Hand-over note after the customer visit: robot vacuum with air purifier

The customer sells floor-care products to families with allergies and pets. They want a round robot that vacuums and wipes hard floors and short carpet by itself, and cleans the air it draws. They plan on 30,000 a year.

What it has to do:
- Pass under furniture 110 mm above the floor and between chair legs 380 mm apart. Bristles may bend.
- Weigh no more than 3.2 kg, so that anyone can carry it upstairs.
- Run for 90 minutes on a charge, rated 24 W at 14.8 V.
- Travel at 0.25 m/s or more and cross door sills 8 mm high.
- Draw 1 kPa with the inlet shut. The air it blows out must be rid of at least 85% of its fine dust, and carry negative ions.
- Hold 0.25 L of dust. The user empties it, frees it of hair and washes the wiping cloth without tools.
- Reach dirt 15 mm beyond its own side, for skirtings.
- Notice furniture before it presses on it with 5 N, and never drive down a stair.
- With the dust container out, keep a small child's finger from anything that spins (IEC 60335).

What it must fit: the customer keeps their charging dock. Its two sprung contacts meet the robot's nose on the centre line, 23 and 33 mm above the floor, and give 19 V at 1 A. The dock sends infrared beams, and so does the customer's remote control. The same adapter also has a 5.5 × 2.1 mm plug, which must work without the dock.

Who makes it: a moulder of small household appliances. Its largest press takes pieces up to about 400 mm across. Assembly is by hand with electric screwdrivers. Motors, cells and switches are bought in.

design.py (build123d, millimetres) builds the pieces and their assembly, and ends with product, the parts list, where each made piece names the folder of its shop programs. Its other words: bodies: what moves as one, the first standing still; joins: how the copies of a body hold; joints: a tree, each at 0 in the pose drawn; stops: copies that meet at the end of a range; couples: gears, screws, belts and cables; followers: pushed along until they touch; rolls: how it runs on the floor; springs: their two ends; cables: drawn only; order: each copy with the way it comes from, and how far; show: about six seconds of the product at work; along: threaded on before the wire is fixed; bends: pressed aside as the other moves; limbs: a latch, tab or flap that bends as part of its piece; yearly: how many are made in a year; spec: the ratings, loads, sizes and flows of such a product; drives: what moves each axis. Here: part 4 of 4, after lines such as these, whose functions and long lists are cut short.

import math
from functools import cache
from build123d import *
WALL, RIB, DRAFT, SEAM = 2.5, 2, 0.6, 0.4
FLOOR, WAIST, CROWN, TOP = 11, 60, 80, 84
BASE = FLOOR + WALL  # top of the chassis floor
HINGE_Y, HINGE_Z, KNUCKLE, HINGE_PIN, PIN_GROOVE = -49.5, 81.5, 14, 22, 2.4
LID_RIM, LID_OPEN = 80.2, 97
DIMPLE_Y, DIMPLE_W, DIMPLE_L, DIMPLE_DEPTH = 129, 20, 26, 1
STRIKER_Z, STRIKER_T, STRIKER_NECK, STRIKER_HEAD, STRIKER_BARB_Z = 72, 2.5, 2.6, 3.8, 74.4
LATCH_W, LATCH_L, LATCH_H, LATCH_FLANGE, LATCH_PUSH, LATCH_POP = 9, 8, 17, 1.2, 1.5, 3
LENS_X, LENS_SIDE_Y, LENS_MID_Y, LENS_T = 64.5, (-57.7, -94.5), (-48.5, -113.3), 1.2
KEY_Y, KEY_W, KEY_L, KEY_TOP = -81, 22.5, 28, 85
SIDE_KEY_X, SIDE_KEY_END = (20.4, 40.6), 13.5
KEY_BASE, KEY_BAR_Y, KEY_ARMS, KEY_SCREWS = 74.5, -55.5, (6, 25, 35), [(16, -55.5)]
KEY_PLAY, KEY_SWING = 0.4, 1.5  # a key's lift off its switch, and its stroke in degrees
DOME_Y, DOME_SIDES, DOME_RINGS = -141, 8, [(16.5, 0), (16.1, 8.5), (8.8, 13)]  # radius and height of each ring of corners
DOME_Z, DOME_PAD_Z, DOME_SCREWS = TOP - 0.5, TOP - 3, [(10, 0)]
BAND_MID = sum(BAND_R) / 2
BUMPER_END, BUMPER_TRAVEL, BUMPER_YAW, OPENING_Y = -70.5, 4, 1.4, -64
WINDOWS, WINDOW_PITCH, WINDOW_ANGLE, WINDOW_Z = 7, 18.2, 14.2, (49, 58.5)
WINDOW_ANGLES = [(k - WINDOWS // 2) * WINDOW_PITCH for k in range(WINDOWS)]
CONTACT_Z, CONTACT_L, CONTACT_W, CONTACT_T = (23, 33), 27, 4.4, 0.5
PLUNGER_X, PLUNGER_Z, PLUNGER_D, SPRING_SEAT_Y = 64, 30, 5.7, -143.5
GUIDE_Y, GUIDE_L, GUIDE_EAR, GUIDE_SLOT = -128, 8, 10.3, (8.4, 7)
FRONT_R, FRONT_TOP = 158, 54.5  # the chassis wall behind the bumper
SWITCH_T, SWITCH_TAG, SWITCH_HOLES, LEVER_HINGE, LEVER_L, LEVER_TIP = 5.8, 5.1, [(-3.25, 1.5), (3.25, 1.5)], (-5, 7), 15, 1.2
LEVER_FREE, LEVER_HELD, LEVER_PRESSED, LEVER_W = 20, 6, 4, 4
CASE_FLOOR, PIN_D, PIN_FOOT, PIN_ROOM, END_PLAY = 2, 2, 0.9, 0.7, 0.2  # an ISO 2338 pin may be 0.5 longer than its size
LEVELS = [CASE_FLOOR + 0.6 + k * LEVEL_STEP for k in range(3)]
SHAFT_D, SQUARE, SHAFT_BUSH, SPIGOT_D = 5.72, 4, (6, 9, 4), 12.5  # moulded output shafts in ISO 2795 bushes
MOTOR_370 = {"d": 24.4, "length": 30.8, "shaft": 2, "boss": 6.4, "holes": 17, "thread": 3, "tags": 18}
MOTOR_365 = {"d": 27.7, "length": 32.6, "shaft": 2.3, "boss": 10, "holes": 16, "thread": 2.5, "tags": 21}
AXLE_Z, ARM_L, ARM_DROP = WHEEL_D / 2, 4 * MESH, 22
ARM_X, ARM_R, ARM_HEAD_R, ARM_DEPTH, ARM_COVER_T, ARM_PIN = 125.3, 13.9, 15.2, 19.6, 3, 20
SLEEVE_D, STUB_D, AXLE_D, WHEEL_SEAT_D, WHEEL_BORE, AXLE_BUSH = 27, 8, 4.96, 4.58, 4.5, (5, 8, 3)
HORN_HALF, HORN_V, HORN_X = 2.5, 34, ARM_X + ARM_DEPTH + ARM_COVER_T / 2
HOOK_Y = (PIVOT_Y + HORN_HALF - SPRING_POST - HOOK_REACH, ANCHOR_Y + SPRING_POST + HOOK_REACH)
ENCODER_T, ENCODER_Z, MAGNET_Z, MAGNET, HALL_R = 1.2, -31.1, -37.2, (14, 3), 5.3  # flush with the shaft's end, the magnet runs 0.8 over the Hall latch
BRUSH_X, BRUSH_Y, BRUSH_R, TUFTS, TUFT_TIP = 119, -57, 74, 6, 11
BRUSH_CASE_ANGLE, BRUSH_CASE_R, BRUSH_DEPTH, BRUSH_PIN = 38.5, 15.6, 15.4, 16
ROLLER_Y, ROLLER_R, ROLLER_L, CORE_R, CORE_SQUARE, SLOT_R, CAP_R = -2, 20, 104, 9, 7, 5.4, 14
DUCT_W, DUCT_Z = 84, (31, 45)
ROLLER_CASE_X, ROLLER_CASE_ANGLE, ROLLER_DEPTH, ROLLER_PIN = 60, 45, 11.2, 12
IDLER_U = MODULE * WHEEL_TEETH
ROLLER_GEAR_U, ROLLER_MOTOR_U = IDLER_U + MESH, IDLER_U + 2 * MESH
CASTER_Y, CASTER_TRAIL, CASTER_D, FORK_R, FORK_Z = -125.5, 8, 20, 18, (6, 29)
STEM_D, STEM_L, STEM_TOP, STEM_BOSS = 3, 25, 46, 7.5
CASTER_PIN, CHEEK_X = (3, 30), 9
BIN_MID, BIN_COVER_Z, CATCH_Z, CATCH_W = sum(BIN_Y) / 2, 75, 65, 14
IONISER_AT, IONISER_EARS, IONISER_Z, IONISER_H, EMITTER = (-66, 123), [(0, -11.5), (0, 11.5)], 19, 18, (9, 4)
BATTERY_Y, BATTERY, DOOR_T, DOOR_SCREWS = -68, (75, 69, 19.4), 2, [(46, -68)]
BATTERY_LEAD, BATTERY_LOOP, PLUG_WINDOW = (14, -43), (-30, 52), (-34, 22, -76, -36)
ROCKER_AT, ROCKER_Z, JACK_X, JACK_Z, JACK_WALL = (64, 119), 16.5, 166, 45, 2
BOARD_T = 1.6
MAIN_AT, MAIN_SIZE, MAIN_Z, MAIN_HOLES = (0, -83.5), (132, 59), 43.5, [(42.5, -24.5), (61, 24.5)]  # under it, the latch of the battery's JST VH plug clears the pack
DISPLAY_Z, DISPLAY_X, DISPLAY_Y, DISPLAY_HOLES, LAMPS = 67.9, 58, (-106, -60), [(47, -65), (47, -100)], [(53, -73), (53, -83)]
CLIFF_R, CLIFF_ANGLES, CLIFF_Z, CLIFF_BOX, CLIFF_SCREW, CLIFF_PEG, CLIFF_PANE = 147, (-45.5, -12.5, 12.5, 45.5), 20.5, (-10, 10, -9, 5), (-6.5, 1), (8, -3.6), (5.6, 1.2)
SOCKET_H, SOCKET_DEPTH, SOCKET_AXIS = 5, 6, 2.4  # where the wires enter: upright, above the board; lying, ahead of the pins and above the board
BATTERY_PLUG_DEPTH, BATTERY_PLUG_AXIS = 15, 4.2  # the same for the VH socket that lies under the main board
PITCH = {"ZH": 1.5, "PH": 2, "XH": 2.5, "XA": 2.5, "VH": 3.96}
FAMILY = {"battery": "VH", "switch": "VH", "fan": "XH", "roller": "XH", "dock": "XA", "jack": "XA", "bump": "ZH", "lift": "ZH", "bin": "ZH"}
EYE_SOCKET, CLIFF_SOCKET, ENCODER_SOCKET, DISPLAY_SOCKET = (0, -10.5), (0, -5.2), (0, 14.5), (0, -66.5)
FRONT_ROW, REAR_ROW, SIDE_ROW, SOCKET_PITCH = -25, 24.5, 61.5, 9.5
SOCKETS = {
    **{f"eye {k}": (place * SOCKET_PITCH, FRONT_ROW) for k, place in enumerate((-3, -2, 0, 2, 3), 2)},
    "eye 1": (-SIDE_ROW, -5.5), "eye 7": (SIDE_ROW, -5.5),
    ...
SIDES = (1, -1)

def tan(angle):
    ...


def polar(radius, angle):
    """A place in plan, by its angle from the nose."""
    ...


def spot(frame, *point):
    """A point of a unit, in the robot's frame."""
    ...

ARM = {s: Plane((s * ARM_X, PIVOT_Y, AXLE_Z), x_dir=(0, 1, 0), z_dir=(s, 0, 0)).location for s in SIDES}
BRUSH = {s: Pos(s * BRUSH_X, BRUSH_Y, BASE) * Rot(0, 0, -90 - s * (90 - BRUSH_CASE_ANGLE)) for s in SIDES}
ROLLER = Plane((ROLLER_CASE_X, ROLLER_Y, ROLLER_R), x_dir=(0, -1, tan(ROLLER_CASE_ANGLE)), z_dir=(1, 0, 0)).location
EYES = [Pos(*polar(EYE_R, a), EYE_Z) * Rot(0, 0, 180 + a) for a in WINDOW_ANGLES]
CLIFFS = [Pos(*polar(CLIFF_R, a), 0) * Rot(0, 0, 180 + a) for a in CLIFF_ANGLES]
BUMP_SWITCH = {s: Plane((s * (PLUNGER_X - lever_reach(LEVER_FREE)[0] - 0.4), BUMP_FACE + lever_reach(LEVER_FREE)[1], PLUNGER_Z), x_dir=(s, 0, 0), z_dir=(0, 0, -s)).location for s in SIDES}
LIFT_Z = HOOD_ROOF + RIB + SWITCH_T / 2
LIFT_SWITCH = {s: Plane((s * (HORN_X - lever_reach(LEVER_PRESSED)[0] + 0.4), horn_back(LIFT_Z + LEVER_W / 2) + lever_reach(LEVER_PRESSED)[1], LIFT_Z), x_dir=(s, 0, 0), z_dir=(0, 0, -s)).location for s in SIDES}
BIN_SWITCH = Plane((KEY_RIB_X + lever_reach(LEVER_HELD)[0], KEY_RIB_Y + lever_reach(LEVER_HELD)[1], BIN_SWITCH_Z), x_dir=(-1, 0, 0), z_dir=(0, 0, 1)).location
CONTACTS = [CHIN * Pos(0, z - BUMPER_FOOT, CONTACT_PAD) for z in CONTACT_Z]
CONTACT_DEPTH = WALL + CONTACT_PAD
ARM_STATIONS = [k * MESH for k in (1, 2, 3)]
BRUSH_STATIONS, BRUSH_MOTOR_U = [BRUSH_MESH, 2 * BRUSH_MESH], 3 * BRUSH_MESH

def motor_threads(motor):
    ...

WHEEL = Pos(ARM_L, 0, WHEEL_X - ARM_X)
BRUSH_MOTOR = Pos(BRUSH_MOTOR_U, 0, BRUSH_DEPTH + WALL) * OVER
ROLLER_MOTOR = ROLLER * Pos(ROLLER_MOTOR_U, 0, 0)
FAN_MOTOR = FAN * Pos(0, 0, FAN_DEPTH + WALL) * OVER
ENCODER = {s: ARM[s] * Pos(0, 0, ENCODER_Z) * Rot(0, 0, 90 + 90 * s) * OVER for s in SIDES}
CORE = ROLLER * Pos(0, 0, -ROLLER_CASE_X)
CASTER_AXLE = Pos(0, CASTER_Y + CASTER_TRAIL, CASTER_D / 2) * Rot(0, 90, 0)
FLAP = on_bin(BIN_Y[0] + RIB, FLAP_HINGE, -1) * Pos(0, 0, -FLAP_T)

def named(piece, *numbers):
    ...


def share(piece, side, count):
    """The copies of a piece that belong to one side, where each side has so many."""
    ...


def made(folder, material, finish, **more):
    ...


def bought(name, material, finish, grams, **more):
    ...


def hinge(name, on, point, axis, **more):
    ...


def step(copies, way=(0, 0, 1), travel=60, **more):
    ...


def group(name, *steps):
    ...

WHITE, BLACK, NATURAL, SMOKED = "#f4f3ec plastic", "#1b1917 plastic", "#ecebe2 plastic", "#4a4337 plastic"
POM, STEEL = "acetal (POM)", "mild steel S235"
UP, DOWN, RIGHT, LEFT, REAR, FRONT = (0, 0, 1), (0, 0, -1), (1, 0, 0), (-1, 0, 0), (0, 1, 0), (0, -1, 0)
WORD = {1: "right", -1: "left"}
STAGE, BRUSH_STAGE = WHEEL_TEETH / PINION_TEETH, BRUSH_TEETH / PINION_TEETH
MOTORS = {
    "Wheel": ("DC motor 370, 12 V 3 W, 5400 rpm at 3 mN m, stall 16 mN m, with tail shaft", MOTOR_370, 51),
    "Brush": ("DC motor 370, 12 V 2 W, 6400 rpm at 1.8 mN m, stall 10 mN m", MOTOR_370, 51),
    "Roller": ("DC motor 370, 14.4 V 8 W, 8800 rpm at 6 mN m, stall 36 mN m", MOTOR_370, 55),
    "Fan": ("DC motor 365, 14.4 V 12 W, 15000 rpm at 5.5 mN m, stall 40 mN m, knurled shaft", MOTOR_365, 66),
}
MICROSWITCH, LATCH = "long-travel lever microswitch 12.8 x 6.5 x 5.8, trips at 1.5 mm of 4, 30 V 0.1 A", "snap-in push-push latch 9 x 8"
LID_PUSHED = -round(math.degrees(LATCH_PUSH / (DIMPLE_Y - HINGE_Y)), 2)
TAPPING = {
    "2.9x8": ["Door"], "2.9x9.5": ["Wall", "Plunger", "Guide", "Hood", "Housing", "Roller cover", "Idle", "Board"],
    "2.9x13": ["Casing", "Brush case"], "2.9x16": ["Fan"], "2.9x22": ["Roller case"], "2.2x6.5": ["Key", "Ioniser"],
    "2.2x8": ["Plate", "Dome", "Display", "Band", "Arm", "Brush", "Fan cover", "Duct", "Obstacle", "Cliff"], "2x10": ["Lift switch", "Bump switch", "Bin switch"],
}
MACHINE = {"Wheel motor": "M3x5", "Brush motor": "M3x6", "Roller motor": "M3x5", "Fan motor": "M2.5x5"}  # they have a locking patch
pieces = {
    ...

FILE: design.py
    "Exhaust duct": made("exhaust_duct", "ABS", BLACK),
    "Impeller": made("impeller", "PA6-GF30", NATURAL),
    "Impeller shroud": made("impeller_shroud", "PA6-GF30", NATURAL),
    "Battery door": made("battery_door", "ABS", BLACK),
    "Cliff window": made("cliff_window", "PC", "clear"),
    "Mop plate": made("mop_plate", "ABS", "grey plastic"),
    "Mop cloth": made("mop_cloth", "felt", "#7fa8d8 felt"),
    "Main board": made("main_board", "FR4", "green"),
    "Display board": made("display_board", "FR4", "green"),
    "Obstacle board": made("obstacle_board", "FR4", "green"),
    "Cliff board": made("cliff_board", "FR4", "green"),
    "Encoder board": made("encoder_board", "FR4", "green"),
    **{f"{use} screw": {"bought": f"TAPPING {size}"} for size, uses in TAPPING.items() for use in uses},
    **{f"{use} screw": {"bought": f"ISO7045 {size}"} for use, size in MACHINE.items()},
    **{f"{use} motor": bought(name, STEEL, "zinc steel", grams - 1, threads=motor_threads(motor)) for use, (name, motor, grams) in MOTORS.items()},
    **{f"{use} motor rotor": bought(name, STEEL, "steel", 1) for use, (name, _, _) in MOTORS.items()},
    **{f"{use} washer": bought("large washer ISO 7093, 3.2 x 9 x 0.8", STEEL, "zinc steel", 0.35) for use in ("Plunger", "Fan")},
    "Idle washer": bought("washer ISO 7089, 3.2 x 7 x 0.5", STEEL, "zinc steel", 0.12),
    **{f"{use} pin": {"bought": f"ISO2338 {PIN_D}x{length}"} for use, length in (("Arm gear", ARM_PIN), ("Brush gear", BRUSH_PIN), ("Roller gear", ROLLER_PIN))},
    "Hinge pin": bought(f"hinge pin {PIN_D} x {HINGE_PIN}, knurled at one end", "stainless steel 304", "stainless steel", 0.4),
    "Caster pin": bought("axle pin %d x %d, knurled at one end" % CASTER_PIN, "stainless steel 304", "stainless steel", 1.8),
    "Caster stem": bought(f"headed pin {STEM_D} x {STEM_L}, knurled at its tip", "stainless steel 304", "stainless steel", 1.6),
    "Axle bush": bought("sintered bronze bush %dx%dx%d" % AXLE_BUSH, "sintered bronze", "bronze", 0.6),
    **{f"{use} bush": bought("sintered bronze bush %dx%dx%d" % SHAFT_BUSH, "sintered bronze", "bronze", 1) for use in ("Brush", "Roller")},
    **{f"{use} switch": bought(MICROSWITCH, "PBT-GF30", "black plastic", 0.6) for use in ("Bump", "Lift", "Bin")},
    **{f"{use} switch lever": bought(MICROSWITCH, "stainless steel 304", "stainless steel", 0.2) for use in ("Bump", "Lift", "Bin")},
    "Encoder magnet": bought("12-pole bonded ferrite encoder disc %d x %d, to press on a 2 mm shaft" % MAGNET, "ferrite", "dark grey plastic", 1.6),
    "Bristle tuft": bought("tuft of nylon filaments 0.2 x 63", "PA6", "#1d1d1b plastic", 0.6, flexible=True),
    "Bristle strip": bought("nylon strip brush with T-foot, 104 long", "PA6", "#2c6fc4 plastic", 2.5, flexible=True),
    "Filter mesh": bought("nylon filter mesh 100 um", "PA6", "white plastic", 1),
    "HEPA filter": bought("pleated H11 air filter 155 x 50 x 9", "paper", "white paper", 12),
    "Carbon filter": bought("activated carbon air filter pad 155 x 50 x 3", "foam", "black foam", 8),
    "Fan grommet": bought("rubber grommet 10 x 7 for a 6.6 hole", "rubber NR", "black rubber", 0.5),
    "Fan sleeve": bought("steel spacer sleeve 3.1 x 4.5 x 7", STEEL, "zinc steel", 0.45),
    "Ioniser": bought("negative ion generator 9 to 18 V 0.5 W, potted, with carbon brush", "ABS", "black plastic", 16),
    "Battery pack": bought("Li-ion battery pack 4S1P 18650, 14.8 V 2600 mAh, with protection, thermistor and VH plug", "PVC", "#1f5fc0 plastic", 220),
    "Main switch": bought("snap-in rocker switch 21 x 15, 24 V 10 A", "PA6", "black plastic", 4),
    "Charging jack": {"bought": "JACK 5.5x2.1"},
    "Jack nut": bought("panel nut M8x1, 11 across flats", "brass C360", "nickel", 0.9, threads=[{"male": False, "d": 8, "pitch": 1, "from": [0, 0, 0], "to": [0, 0, 2]}]),
    "Lid latch": bought(LATCH, POM, "black plastic", 1.2),
    "Latch slider": bought(LATCH, POM, "black plastic", 0.3, flexible=True),  # only its jaws flex
}

bodies = {
    "frame": ["Chassis-1"],
    "lid": ["Lid-1"],
    "latch": ["Latch slider-1"],
    "bumper": ["Bumper-1", "Window strip-1", *named("Charging contact", 1, 2), *named("Plunger washer", 1, 2), *named("Plunger screw", 1, 2)],
    "bin": ["Dust bin-1", "Bin cover-1", "Bin grip-1", "Cover gasket-1", "Inlet flap-1", "Filter frame-1", "Side seal-1", "Side seal-2", "Sill seal-1", "Filter mesh-1", "HEPA filter-1", "Carbon filter-1"],
    "bin lever": ["Bin switch lever-1"],
    "caster swivel": ["Caster fork-1", "Caster pin-1", "Caster stem-1"],
    "caster roller": ["Caster roller-1"],
    "roller": ["Roller gear-1", "Roller core-1", "Drive cap-1", "Idle cap-1", "Idle washer-1", "Idle screw-1", *named("Roller blade", 1, 2), *named("Bristle strip", 1, 2)],
    "roller idler": ["Idler-1"],
    "roller cluster": ["Cluster gear-5"],
    "roller rotor": ["Roller motor rotor-1", "Pinion-5"],
    "fan": ["Fan motor rotor-1", "Impeller-1", "Impeller shroud-1"],
}
joints = [
    # Its heels bear 10 N at the rim of the open lid, which is what tips the robot over its caster
    hinge("lid", "frame", (0, HINGE_Y, HINGE_Z), RIGHT, range=[LID_PUSHED, LID_OPEN], holds_by=["Latch slider-1", "Lid-1"]),
    {"name": "latch", "type": "slide", "on": "frame", "moves": "latch", "at": (0, DIMPLE_Y, STRIKER_Z), "axis": UP, "range": [-LATCH_PUSH - 0.1, LATCH_POP]},
    # Struck at one side, it swings about the other side's stop: half its stroke back, and its yaw
    {"name": "bumper", "type": "turn-slide", "on": "frame", "moves": "bumper", "at": (0, WALL / 2 - FRONT_R + 2, PLUNGER_Z), "axis": REAR, "about": UP, "range": {"slide": [0, BUMPER_TRAVEL], "turn": [-BUMPER_YAW, BUMPER_YAW]}, "after": {"bumper.slide": BUMPER_TRAVEL / 2}},
    {"name": "bin", "type": "slide", "on": "frame", "moves": "bin", "at": (0, BIN_MID, BASE), "axis": UP, "range": [0, TOP - BASE], "after": {"lid": LID_OPEN}, "comes_out": True, "holds_by": "hand"},
    hinge("bin lever", "frame", spot(BIN_SWITCH, *LEVER_HINGE, 0), DOWN, range=[LEVER_HELD - LEVER_FREE, LEVER_HELD - LEVER_PRESSED]),
    hinge("caster swivel", "frame", (0, CASTER_Y, FORK_Z[1]), UP),
    hinge("caster roller", "caster swivel", spot(CASTER_AXLE, 0, 0, 0), RIGHT),
    hinge("roller", "frame", spot(CORE, 0, 0, 0), RIGHT),
    hinge("roller idler", "frame", spot(ROLLER, IDLER_U, 0, LEVELS[1]), RIGHT),
    hinge("roller cluster", "frame", spot(ROLLER, ROLLER_GEAR_U, 0, LEVELS[1]), RIGHT),
    hinge("roller rotor", "frame", spot(ROLLER_MOTOR, 0, 0, 0), RIGHT),
    hinge("fan", "frame", spot(FAN_MOTOR, 0, 0, 0), FRONT),
]
couples = [
    {"follows": "roller idler", "drive": "roller", "ratio": -1, "between": ["Idler-1", "Roller gear-1"]},
    {"follows": "roller cluster", "drive": "roller idler", "ratio": -STAGE, "between": ["Cluster gear-5", "Idler-1"]},
    {"follows": "roller rotor", "drive": "roller cluster", "ratio": -STAGE, "between": ["Pinion-5", "Cluster gear-5"]},
]
drives = [
    # Peak torques are those at which the main board ramps, limits or cuts a motor's current
    {"joint": "roller", "by": ["Roller motor-1", "Roller motor rotor-1"], "rated": 0.035, "peak": 0.1, "speed": 6600},
    {"joint": "fan", "by": ["Fan motor-1", "Fan motor rotor-1"], "rated": 0.0055, "peak": 0.015, "speed": 90000},
]
stops = [
    {"joint": "lid", "at": LID_PUSHED, "between": ["Lid-1", "Lid latch-1"]},
    {"joint": "lid", "at": LID_OPEN, "between": ["Lid-1", "Top shell-1"]},
    {"joint": "bumper.slide", "at": 0, "between": ["Plunger washer-1", "Bumper guide-1"]},
    {"joint": "bumper.slide", "at": BUMPER_TRAVEL, "between": ["Bumper-1", "Bumper buffer-1"]},
    {"joint": "bin", "at": 0, "between": ["Dust bin-1", "Chassis-1"]},
]
joins = [
    ["Display lens-1", "Front plate-1", "glue"], ["Lid latch-1", "Top shell-1", "snap"], ["Main switch-1", "Chassis-1", "snap"],
    ["Caster pin-1", "Caster fork-1", "press"], ["Caster stem-1", "Caster fork-1", "press"], ["Scraper-1", "Roller guard-1", "glue"], ["Roller guard-1", "Chassis-1", "snap"],
    ["Pinion-5", "Roller motor rotor-1", "press"], ["Roller bush-1", "Roller case-1", "press"], ["Impeller-1", "Fan motor rotor-1", "press"],
    ["Drive cap-1", "Roller core-1", "press"], ["Idle cap-1", "Roller core-1", "press"],  # push fits that come off for cleaning; in use the bushes keep them on
    ["Mouth gasket-1", "Roller housing-1", "glue"], ["Fan gasket-1", "Fan scroll-1", "glue"], ["Cover gasket-1", "Bin cover-1", "glue"],
    *([seal, "Filter frame-1", "glue"] for seal in ("Side seal-1", "Side seal-2", "Sill seal-1")),
    ["Inlet flap-1", "Dust bin-1", "glue"], ["Bin cover-1", "Dust bin-1", "snap"], ["Mop plate-1", "Chassis-1", "snap"],
    ["Mop cloth-1", "Mop plate-1", "glue"],  # it clings to self-adhesive hook tape and peels off for washing
    *([pin, "Front plate-1", "press"] for pin in named("Hinge pin", 1, 2)),
    *([buffer, "Chassis-1", "glue"] for buffer in named("Bumper buffer", 1, 2)),
    ["HEPA filter-1", "Filter frame-1", "glue"], ["Filter mesh-1", "Filter frame-1", "glue"],
    *([contact, "Bumper-1", "stake"] for contact in named("Charging contact", 1, 2)),  # its tabs are folded over
    # Ultrasonic welds are drawn without their energy directors
    ["Window strip-1", "Bumper-1", "weld"], ["Impeller shroud-1", "Impeller-1", "weld"], ["Bin grip-1", "Bin cover-1", "weld"],
    *([window, "Chassis-1", "weld"] for window in named("Cliff window", *range(1, 9))),
]
KEY_ROOT, KEY_SPLIT, FLAP_SWING = KEY_BAR_Y - 3, (KEY_W / 2 + SIDE_KEY_X[0]) / 2, 60
# The last 0.25 mm of a key's stroke is the travel of its switch, whose stem is drawn rigid
limbs = [
    {"name": f"{word} key", "of": "Keys-1", "box": [(x0, KEY_Y - KEY_L, DISPLAY_Z), (x1, KEY_ROOT, KEY_TOP + 1)], "at": (0, KEY_ROOT, KEY_BASE + 0.5), "axis": RIGHT, "range": [0, KEY_SWING]}
    for word, x0, x1 in (("left", -LENS_X, -KEY_SPLIT), ("middle", -KEY_SPLIT, KEY_SPLIT), ("right", KEY_SPLIT, LENS_X))
] + [{"name": "flap", "of": "Inlet flap-1", "box": [(-DUCT_W, -DUCT_W, -1), (DUCT_W, 0, 1)], "at": spot(FLAP, 0, 0, 0), "axis": RIGHT, "range": [0, FLAP_SWING]}]
followers = [{"joint": "latch", "between": ["Latch slider-1", "Lid-1"], "toward": 1}, {"joint": "bin lever", "between": ["Bin switch lever-1", "Dust bin-1"], "toward": -1}]
springs, arm_steps, brush_steps = [], [], []

# Each side has a wheel on a sprung arm, a side brush, and its half of the bumper's springing
for side, n in zip(SIDES, (1, 2)):
    word, out, inward = WORD[side], (side, 0, 0), (-side, 0, 0)
    arm, wheel, brush = f"{word} arm", f"{word} wheel", f"{word} brush"
    case, cover, hood = f"Arm case-{n}", f"{word.title()} arm cover-1", f"{word.title()} wheel hood-1"
    arm_pins, arm_bushes, tufts = share("Arm gear pin", side, 3), share("Axle bush", side, 2), share("Bristle tuft", side, TUFTS)
    clusters = [*share("Cluster gear", side, 2), f"Final cluster gear-{n}"]
    bodies[arm] = [case, cover, f"Wheel motor-{n}", f"Encoder board-{n}", *arm_pins, *arm_bushes, *share("Arm screw", side, 4), *share("Wheel motor screw", side, 2)]
    bodies[wheel] = [f"Axle-{n}", f"Axle gear-{n}", f"Wheel-{n}", f"Tyre-{n}"]
    bodies[brush] = [f"Brush gear-{n}", f"Brush hub-{n}", f"Brush screw-{n}", *tufts]
    joints += [
        hinge(arm, "frame", spot(ARM[side], 0, 0, 0), LEFT, range=[0, ARM_DROP], lifted=True, holds_by="load"),
        hinge(wheel, arm, spot(ARM[side] * WHEEL, 0, 0, 0), RIGHT),
        hinge(brush, "frame", spot(BRUSH[side], 0, 0, 0), (0, 0, -side)),
    ]
    # From each output back to its motor: body, gear, place along the case
    wheel_train = [(f"{wheel} gear {k + 1}", gear, ARM_STATIONS[k]) for k, gear in enumerate(clusters)][::-1] + [(f"{wheel} rotor", f"Pinion-{n}", 0)]
    brush_train = [(f"{brush} gear {k + 1}", gear, BRUSH_STATIONS[1 - k]) for k, gear in enumerate(share("Brush cluster gear", side, 2))][::-1] + [(f"{brush} rotor", f"Pinion-{n + 2}", BRUSH_MOTOR_U)]
    for last, train, frame, carrier, axis, ratio in (((wheel, f"Axle gear-{n}"), wheel_train, ARM, arm, RIGHT, STAGE), ((brush, f"Brush gear-{n}"), brush_train, BRUSH, "frame", (0, 0, -side), BRUSH_STAGE)):
        for body, gear, u in train:
            bodies[body] = [gear]
            joints.append(hinge(body, carrier, spot(frame[side], u, 0, LEVELS[1]), axis))
            couples.append({"follows": body, "drive": last[0], "ratio": -ratio, "between": [gear, last[1]]})
            last = body, gear
    bodies[f"{wheel} rotor"] += [f"Wheel motor rotor-{n}", f"Encoder magnet-{n}"]
    bodies[f"{brush} rotor"] += [f"Brush motor rotor-{n}"]
    drives += [
        {"joint": wheel, "by": [f"Wheel motor-{n}", f"Wheel motor rotor-{n}"], "rated": 0.12, "peak": 0.35, "speed": 500},
        {"joint": brush, "by": [f"Brush motor-{n}", f"Brush motor rotor-{n}"], "rated": 0.045, "peak": 0.12, "speed": 900},
    ]
    stops += [{"joint": arm, "at": angle, "between": [cover, hood]} for angle in (0, ARM_DROP)]
    springs += [
        {"copy": f"Suspension spring-{n}", "from": [arm, (side * HORN_X, HOOK_Y[0], AXLE_Z + HORN_V)], "to": ["frame", (side * HORN_X, HOOK_Y[1], AXLE_Z + HORN_V)]},
        {"copy": f"Bumper spring-{n}", "from": ["bumper", (side * PLUNGER_X, SPRING_SEAT_Y, PLUNGER_Z)], "to": ["frame", (side * PLUNGER_X, GUIDE_Y - GUIDE_L / 2, PLUNGER_Z)]},
    ]
    # The bumper's plunger presses one switch; the arm's horn presses the other over the last third of its drop
    for use, switch, pusher in (("bump", BUMP_SWITCH, f"Plunger screw-{n}"), ("lift", LIFT_SWITCH, cover)):
        name, copy = f"{word} {use} lever", f"{use.title()} switch lever-{n}"
        bodies[name] = [copy]
        joints.append(hinge(name, "frame", spot(switch[side], *LEVER_HINGE, 0), (0, 0, side), range=[0, LEVER_FREE - LEVER_PRESSED]))
        followers.append({"joint": name, "between": [copy, pusher], "toward": -1})
    brush_pins = share("Brush gear pin", side, 2)
    joins += [
        [arm_bushes[0], case, "press"], [arm_bushes[1], cover, "press"],
        [f"Pinion-{n}", f"Wheel motor rotor-{n}", "press"], [f"Encoder magnet-{n}", f"Wheel motor rotor-{n}", "press"], [f"Encoder board-{n}", f"Wheel motor-{n}", "solder"],
        [f"Axle gear-{n}", f"Axle-{n}", "press"], [f"Wheel-{n}", f"Axle-{n}", "press"], [f"Tyre-{n}", f"Wheel-{n}", "overmould"],
        [f"Brush bush-{n}", f"Brush case-{n}", "press"], [f"Pinion-{n + 2}", f"Brush motor rotor-{n}", "press"],
        *([f"Brush hub-{n}", tuft, "overmould"] for tuft in tufts), [f"Felt washer-{n}", "Chassis-1", "glue"],
    ]
    arm_steps += [
        group(f"{wheel} and tyre", {"put": [f"Wheel-{n}"]}, step(f"Tyre-{n}", out)),  # moulded on
        group(f"{arm} cover", {"put": [cover]}, step(arm_bushes[1], inward)),
        group(
            arm, {"put": [case]}, step([*arm_pins, arm_bushes[0]], out), step([f"Wheel motor-{n}", f"Wheel motor rotor-{n}"], inward),
            step(share("Wheel motor screw", side, 2), out), step(f"Pinion-{n}", out), step(f"Axle-{n}", out),
            *(step(gear, out) for gear in clusters), step(f"Axle gear-{n}", out), step(f"@{arm} cover", out), step(share("Arm screw", side, 4), out),
            step(f"@{wheel} and tyre", inward), step(f"Encoder board-{n}", inward), step(f"Encoder magnet-{n}", inward),
        ),
        step(f"@{arm}", travel=80), step(hood), step(share("Hood screw", side, 3)),
        step([f"Lift switch-{n}", f"Lift switch lever-{n}"]), step(share("Lift switch screw", side, 2)), step(f"Suspension spring-{n}"),
    ]
    brush_steps += [
        group(f"{brush} case", {"put": [f"Brush case-{n}"]}, step([*brush_pins, f"Brush bush-{n}"])),
        group(f"{brush} cover", {"put": [f"Brush cover-{n}"]}, step([f"Brush motor-{n}", f"Brush motor rotor-{n}"]), step(share("Brush motor screw", side, 2), DOWN), step(f"Pinion-{n + 2}", DOWN)),
        step(f"@{brush} case"), step(f"Brush gear-{n}"), *(step(gear) for gear in share("Brush cluster gear", side, 2)[::-1]), step(f"@{brush} cover"), step(share("Brush case screw", side, 3)),
        step(f"Felt washer-{n}", DOWN), group(brush, {"put": tufts}, step(f"Brush hub-{n}")), step(f"@{brush}", DOWN), step(f"Brush screw-{n}", DOWN),  # the hub is moulded over its tufts
    ]


def all_of(piece, count):
    return named(piece, *range(1, count + 1))


order = [
    {"put": ["Chassis-1"]},
    step(all_of("Bumper buffer", 2), FRONT, 20), step(all_of("Cliff window", 8), DOWN), step(all_of("Cliff board", 4)), step(all_of("Cliff screw", 4)),
    step("Main switch-1", DOWN), step("Ioniser-1"), step(all_of("Ioniser screw", 2)),
    step(["Bin switch-1", "Bin switch lever-1"]), step(all_of("Bin switch screw", 2)),
    group("caster", {"put": ["Caster fork-1"]}, step("Caster roller-1", DOWN), step("Caster pin-1", RIGHT)),
    step("@caster", DOWN), step("Caster stem-1"),
    *arm_steps,
    *brush_steps,
    group(
        "roller drive", {"put": ["Roller case-1"]}, step([*all_of("Roller gear pin", 2), "Roller bush-1"], RIGHT), step(["Roller motor-1", "Roller motor rotor-1"], LEFT),
        step(all_of("Roller motor screw", 2), RIGHT), *(step(gear, RIGHT) for gear in ("Pinion-5", "Cluster gear-5", "Idler-1", "Roller gear-1", "Roller cover-1", "Roller cover screw-1")),
    ),
    group("roller housing", {"put": ["Roller housing-1"]}, step("Mouth gasket-1", REAR), step("@roller drive", RIGHT), step(all_of("Roller case screw", 2), RIGHT)),
    step("@roller housing", travel=80), step(all_of("Housing screw", 3)),
    group("impeller", {"put": ["Impeller-1"]}, step("Impeller shroud-1", FRONT)),
    group(
        "fan", {"put": ["Fan cover-1"]}, step(["Fan motor-1", "Fan motor rotor-1"], REAR), step(all_of("Fan motor screw", 2), FRONT), step("@impeller", FRONT),
        step("Fan scroll-1", FRONT), step(all_of("Fan cover screw", 3), REAR), step("Fan gasket-1", FRONT), step(all_of("Fan grommet", 3), REAR), step(all_of("Fan sleeve", 3)),
    ),
    step("@fan", travel=80), step(all_of("Fan washer", 3)), step(all_of("Fan screw", 3)),
    group(
        "bumper", {"put": ["Bumper-1"]}, step("Window strip-1", REAR, 120), step(all_of("Charging contact", 2), FRONT),
        *(step(all_of(piece, 2), REAR) for piece in ("Bumper spring", "Bumper guide", "Plunger washer", "Plunger screw")),
    ),
    step("@bumper", travel=80), step(all_of("Guide screw", 4)),
    *(step([f"Bump switch-{n}", f"Bump switch lever-{n}"]) for n in (1, 2)), step(all_of("Bump switch screw", 4)),
    *({"put": [f"Obstacle board-{k}"], "path": [(*polar(-3, angle), 0), (0, 0, 40)]} for k, angle in enumerate(WINDOW_ANGLES, 1)),
    step(all_of("Obstacle screw", WINDOWS)),
    step("Main board-1"), step(all_of("Board screw", 4)),
    group("side wall", {"put": ["Side wall-1"]}, step("Charging jack-1", RIGHT), step("Jack nut-1", LEFT, 20)),
    step("@side wall", travel=80), step(all_of("Wall screw", 4), DOWN),
    group(
        "front plate", {"put": ["Front plate-1"]}, step("Display lens-1"), step("Light guide-1"), step("Dome-1"), step(all_of("Dome screw", 2), DOWN),
        step("Keys-1", DOWN), step(all_of("Key screw", 2), DOWN), step("Display board-1", DOWN), step(all_of("Display screw", 4), DOWN),
    ),
    group(
        "top", {"put": ["Top shell-1"]}, step("@front plate"), step(all_of("Plate screw", 4), DOWN), step("Rear band-1"), step(all_of("Band screw", 2), DOWN),
        step(["Lid latch-1", "Latch slider-1"]), step("Exhaust duct-1", DOWN), step(all_of("Duct screw", 2), DOWN),
    ),
    step("@top"), step(all_of("Casing screw", 8), DOWN),
    group(
        "roller", {"put": ["Roller core-1"]}, step(all_of("Roller blade", 2) + all_of("Bristle strip", 2), RIGHT, 110), step("Drive cap-1", RIGHT),
        *(step(copy, LEFT) for copy in ("Idle cap-1", "Roller bush-2", "Idle washer-1", "Idle screw-1")),
    ),
    {"put": ["@roller"], "path": [(-5.8, 0, 0), (0, 0, -60)]},
    group("guard", {"put": ["Roller guard-1"]}, step("Scraper-1", (0, -1, 0.5), 20)),
    step("@guard", DOWN),
    step("Battery pack-1", DOWN), step("Battery door-1", DOWN), step(all_of("Door screw", 2), DOWN),
    group("mop", {"put": ["Mop plate-1"]}, step("Mop cloth-1", DOWN)), step("@mop", DOWN),
    group(
        "filter", {"put": ["Filter frame-1"]}, step("Side seal-1", RIGHT), step("Side seal-2", LEFT), step("Sill seal-1", DOWN),
        *(step(layer, FRONT) for layer in ("Carbon filter-1", "HEPA filter-1", "Filter mesh-1")),
    ),
    group("bin cover", {"put": ["Bin cover-1"]}, step("Bin grip-1"), step("Cover gasket-1", DOWN)),
    group("bin", {"put": ["Dust bin-1"]}, {"put": ["Inlet flap-1"], "path": [(0, 5, 0), (0, 0, 60)]}, step("@filter", travel=70), step("@bin cover")),
    step("@bin", travel=80),
    {"put": ["Lid-1"], "turn": {"at": (0, HINGE_Y, HINGE_Z), "axis": RIGHT, "angle": 70}, "path": [(0, 0.8, 0), (0, 0, 60)]},
    step("Hinge pin-1", RIGHT), step("Hinge pin-2", LEFT),
]


def plug_family(name):
    return FAMILY.get(name.split()[-1], "PH")


def socket_top(name, pin=0):
    """Where a lead enters a socket of the main board; pin counts in pitches from the middle, away from pin 1."""
    (x, y), along = SOCKETS[name], pin * PITCH[plug_family(name)]
    dx, dy = (0, along) if abs(x) == SIDE_ROW else (along, 0)
    return MAIN_AT[0] + x + dx, MAIN_AT[1] + y + dy, MAIN_Z + BOARD_T + SOCKET_H


def lead(d, colour, corners, socket, body="frame"):
    """A lead from a part, round corners of 3.5 diameters' radius, and down into its socket. A corner without a height keeps the last one."""
    points = []
    for corner in [*corners, socket[:2], socket]:
        points.append(Vector(*corner) if len(corner) == 3 else Vector(*corner, points[-1].Z))
    ways = [(b - a).normalized() for a, b in zip(points, points[1:])]
    through = [[body, points[0], ways[0]]]
    for corner, before, after in zip(points[1:], ways, ways[1:]):
        back = 3.5 * d * tan(before.get_angle(after) / 2)
        through += [["frame", corner - before * back, before], ["frame", corner + after * back, after]]
    through.append(["frame", points[-1], ways[-1]])
    apart = [now for now, then in zip(through, through[1:]) if (then[1] - now[1]).dot(now[2]) > 0.5 or now is through[0]] + through[-1:]
    return {"d": d, "finish": f"{colour} plastic", "through": [[on, *([round(v, 2) for v in vector] for vector in vectors)] for on, *vectors in apart]}


def rising(point, z):
    """A lead's first two corners, where it leaves its part upward."""
    return [point, (*point[:2], z)]


# Rails
#   14.8 V, 6.3 A at most   battery, through 10 A VH plugs, a slow 7 A fuse and the main switch, which stops every drive
#   19 V, 1 A               dock contacts or jack, through diodes and a BQ24650 charger (0.8 A, 16.8 V), to the battery;
#                           it runs without the processor, wakes a flat pack, and reads the pack's thermistor
#   3.3 V, 0.4 A            step-down converter on the main board: processor, sensors and display
# Loads and inputs, with their leads to the main board; the 12 V motors are chopped down to their voltage
#   wheel motors and encoders   DRV8870 bridges, 0.53 A at most, and counter inputs  five wires each
#   side brush motors, 0.6 A    AO3400A switches with a shunt; the left is reversed  two wires each
#   roller motor, 2 A at most   AO3400A switch with a shunt                          two wires
#   fan motor, 2 A at most      AO3400A switch with a shunt                          two wires
#   ioniser, 40 mA              AO3400A switch                                       two wires
#   bump and lift switches      inputs with pull-ups                                 two wires each
#   bin switch                  input; with the bin out, no motor or ioniser runs    two wires
#   obstacle and cliff sensors  pulsed 3.3 V line, and an input each                 three wires each
#   keys, lamps and receiver    display board                                        eight wires
WIRE, POWER_WIRE, SIGNAL_WIRE, PIN_PITCH = 1.1, 1.8, 0.9, PITCH["PH"]
LOW_WAY, HIGH_WAY = 58.5, 64  # the heights at which leads run
POLES, COLOURS = ((-1, "red"), (1, "black")), ("red", "white", "black", "blue", "yellow", "green", "orange", "grey")
EYE_BENDS = [[(-92, -103), (-73, -103)], [], [(-25, -132)], [], [(25, -132)], [], [(92, -103), (73, -103)]]
CLIFF_BENDS = [[(-88, -107), (-74, -107)], [(-14, -130)], [(14, -130)], [(88, -107), (74, -107)]]


def pins(count):
    """Each pin of a plug, counted from the middle, with its wire's colour."""
    return [(k - (count - 1) / 2, COLOURS[k]) for k in range(count)]


def sensor_lead(board_place, socket_at, height, bends, name):
    """Three wires, one above the other, from a sensor's board."""
    starts = [(k, colour, spot(board_place, socket_at[0] + k * PIN_PITCH, socket_at[1], BOARD_T + SOCKET_H)) for k, colour in pins(3)]
    return [lead(SIGNAL_WIRE, colour, [*rising(start, height + k), *bends], socket_top(name, k)) for k, colour, start in starts]


# The battery's lead lies in a loop over its bay; it is over 100 long, so the pack comes well clear of the robot before it is unplugged
cables = []
for k, d, colour in ((-1, POWER_WIRE, "red"), (0, WIRE, "yellow"), (1, POWER_WIRE, "black")):
    (x, y, _), run, (turn_x, turn_z) = socket_top("battery", k), BATTERY_LEAD[1] + 2.2 * k, BATTERY_LOOP
    corners = [(x, y + BATTERY_PLUG_DEPTH, MAIN_Z - BATTERY_PLUG_AXIS), (x, run), (turn_x, run), (turn_x, run, turn_z)]
    cables.append(lead(d, colour, corners, (BATTERY_LEAD[0], run, FLOOR + DOOR_T + BATTERY[2])))
for k, colour in pins(8):
    x, loop = k * PIN_PITCH, -42  # the loop lets the top shell be lifted off
    corners = [(x, DISPLAY_SOCKET[1] + SOCKET_DEPTH, DISPLAY_Z - SOCKET_AXIS), (x, -55), (x, loop, HIGH_WAY - 2 + k), (SOCKETS["display"][0] + x, loop)]
    cables.append(lead(SIGNAL_WIRE, colour, corners, socket_top("display", k)))
for n, (eye, bends) in enumerate(zip(EYES, EYE_BENDS), 1):
    cables += sensor_lead(eye, EYE_SOCKET, HIGH_WAY, bends, f"eye {n}")
for n, (cliff, bends) in enumerate(zip(CLIFFS, CLIFF_BENDS), 1):
    cables += sensor_lead(cliff * Pos(0, 0, CLIFF_Z), CLIFF_SOCKET, LOW_WAY + 2, bends, f"cliff {n}")
for side, word in WORD.items():
    for k, colour in pins(5):
        mouth = spot(ENCODER[side], -k * PIN_PITCH, ENCODER_SOCKET[1] + SOCKET_DEPTH, ENCODER_T + SOCKET_AXIS)
        cables.append(lead(WIRE, colour, [*rising(mouth, HIGH_WAY + 1.1 * k), (side * 80, -30), (side * 84, -58)], socket_top(f"{word} wheel", k), f"{word} arm"))
    for pole, colour in POLES:
        tag = spot(BRUSH[side] * BRUSH_MOTOR, side * pole * MOTOR_370["tags"] / 2, 0, -MOTOR_370["length"] - 2.5)
        bump = [spot(BUMP_SWITCH[side], pole * SWITCH_TAG, v, 0) for v in (-3, -10)]  # common and normally closed
        lift = [spot(LIFT_SWITCH[side], min(pole, 0) * SWITCH_TAG, v, 0) for v in (-3, -8)]  # common and normally open
        cables += [
            lead(WIRE, colour, [tag], socket_top(f"{word} brush", pole / 2)),
            lead(WIRE, colour, [*lift, (*lift[1][:2], LIFT_Z + 8), (lift[1][0], -14), (lift[1][0], -30, LIFT_Z), (side * 105, -60 - pole)], socket_top(f"{word} lift", -pole / 2)),
            lead(WIRE, colour, [*bump, (*bump[1][:2], MAIN_Z - 3.5), (bump[1][0], -118), (side * (52 + pole), -118, LOW_WAY)], socket_top(f"{word} bump", side * pole / 2)),
        ]
for (pole, colour), contact in zip(POLES, CONTACTS[::-1]):
    fan_tag = spot(FAN_MOTOR, pole * MOTOR_365["tags"] / 2, 1, -MOTOR_365["length"] - 2)
    roller_tag = [spot(ROLLER_MOTOR, pole * MOTOR_370["tags"] / 2, 0, -MOTOR_370["length"] - out) for out in (3, 11 - pole)]
    bin_tag = [spot(BIN_SWITCH, min(pole, 0) * SWITCH_TAG, v, 0) for v in (-3, -8.5 - pole)]  # common and normally open
    tab = spot(contact, CONTACT_L / 2 - 2, 0, -CONTACT_DEPTH - CONTACT_T - 0.4)
    cables += [
        lead(POWER_WIRE, "red", [*rising((ROCKER_AT[0] + 3.5 * pole, ROCKER_AT[1], ROCKER_Z + 17), HIGH_WAY), (93 + pole, 104 + pole), (93 + pole, 16 - pole), (11.5 + pole, -pole)], socket_top("switch", pole / 2)),
        lead(WIRE, colour, [*rising(fan_tag, 31 + pole), (-20, fan_tag[1]), (-55, 150), (-82, 137), (-91, 122), (-91 - 0.7 * pole, 104), (-91 - 0.7 * pole, 85, HIGH_WAY), (-91 - 0.7 * pole, 18 - pole), (-23 + pole, -45, LOW_WAY)], socket_top("fan", pole / 2)),
        lead(WIRE, colour, [*rising((IONISER_AT[0] - 8, IONISER_AT[1] + pole, IONISER_Z + IONISER_H), 42.5), (-94 - 0.7 * pole, 102), (-94 - 0.7 * pole, 80, HIGH_WAY - 1.4), (-94 - 0.7 * pole, 11 - pole), (-34 + pole, -48, LOW_WAY)], socket_top("ioniser", pole / 2)),
        lead(WIRE, colour, [*bin_tag, (98 + pole, bin_tag[1][1]), (97 + 0.6 * pole, 104), (97 + 0.6 * pole, 80, HIGH_WAY), (97 + 0.6 * pole, 12 - pole), (19 + pole, -6 - pole)], socket_top("bin", pole / 2)),
        lead(WIRE, colour, [*roller_tag, (roller_tag[1][0], -49, LOW_WAY + 2)], socket_top("roller", pole / 2)),
        lead(WIRE, colour, [*rising((JACK_X - 10.5 + pole, 0, JACK_Z + 3.2), LOW_WAY - 1.5), (153 + pole, -53 - pole), (50, -54 - pole)], socket_top("jack", pole / 2)),
        lead(WIRE, colour, [tab, (14 + pole, -164.5, 44), (14 + pole, -162, LOW_WAY)], socket_top("dock", pole / 2), "bumper"),
    ]

product = {
    "name": "Good Robot robot vacuum with air purifier",
    "yearly": 30000,
    "pieces": pieces,
    "bodies": bodies,
    "joins": joins,
    "joints": joints,
    "stops": stops,
    "couples": couples,
    "followers": followers,
    "limbs": limbs,
    "bends": [["Latch slider-1", "Lid-1"]],  # the jaws spring open by themselves as the slider rises
    "springs": springs,
    "drives": drives,
    "rolls": {"along": FRONT, "wheels": [["right wheel", "Tyre-1"], ["left wheel", "Tyre-2"], ["caster roller", "Caster roller-1"]]},
    "cables": cables,  # their plugs aren't drawn
    "order": order,
    "show": [
        {"move": {"middle key": KEY_SWING / 2}, "seconds": 0.2},
        {"move": {"middle key": 0, "flap": FLAP_SWING}, "seconds": 0.2},
        {"move": {"roll": 300, "right brush": 1080, "left brush": 1080, "roller": 2160, "fan": 7200}, "seconds": 2.4, "steady": True},
        {"move": {"bumper.slide": BUMPER_TRAVEL}, "seconds": 0.3},
        {"move": {"bumper.slide": 0, "roll": 200, "right brush": 1440, "left brush": 1440, "roller": 2880, "fan": 9600}, "seconds": 1},
        {"move": {"flap": 0, "lid": LID_PUSHED}, "seconds": 0.3},
        {"move": {"lid": LID_OPEN}, "seconds": 1},
        {"move": {"bin": TOP - BASE}, "seconds": 0.9},
    ],
    "spec": {
        "size": [None, None, DOME_Z + DOME_RINGS[-1][1]],
        "grams": 2800,
        "volts": 14.8, "watts": 24, "run_hours": 1.5,
        "flows": [{"of": "air", "bar": 0.01, "in": (0, ROLLER_Y + 14, FLOOR), "out": (0, BAND_MID, CROWN), "open": {"flap": FLAP_SWING}}],
    },
}
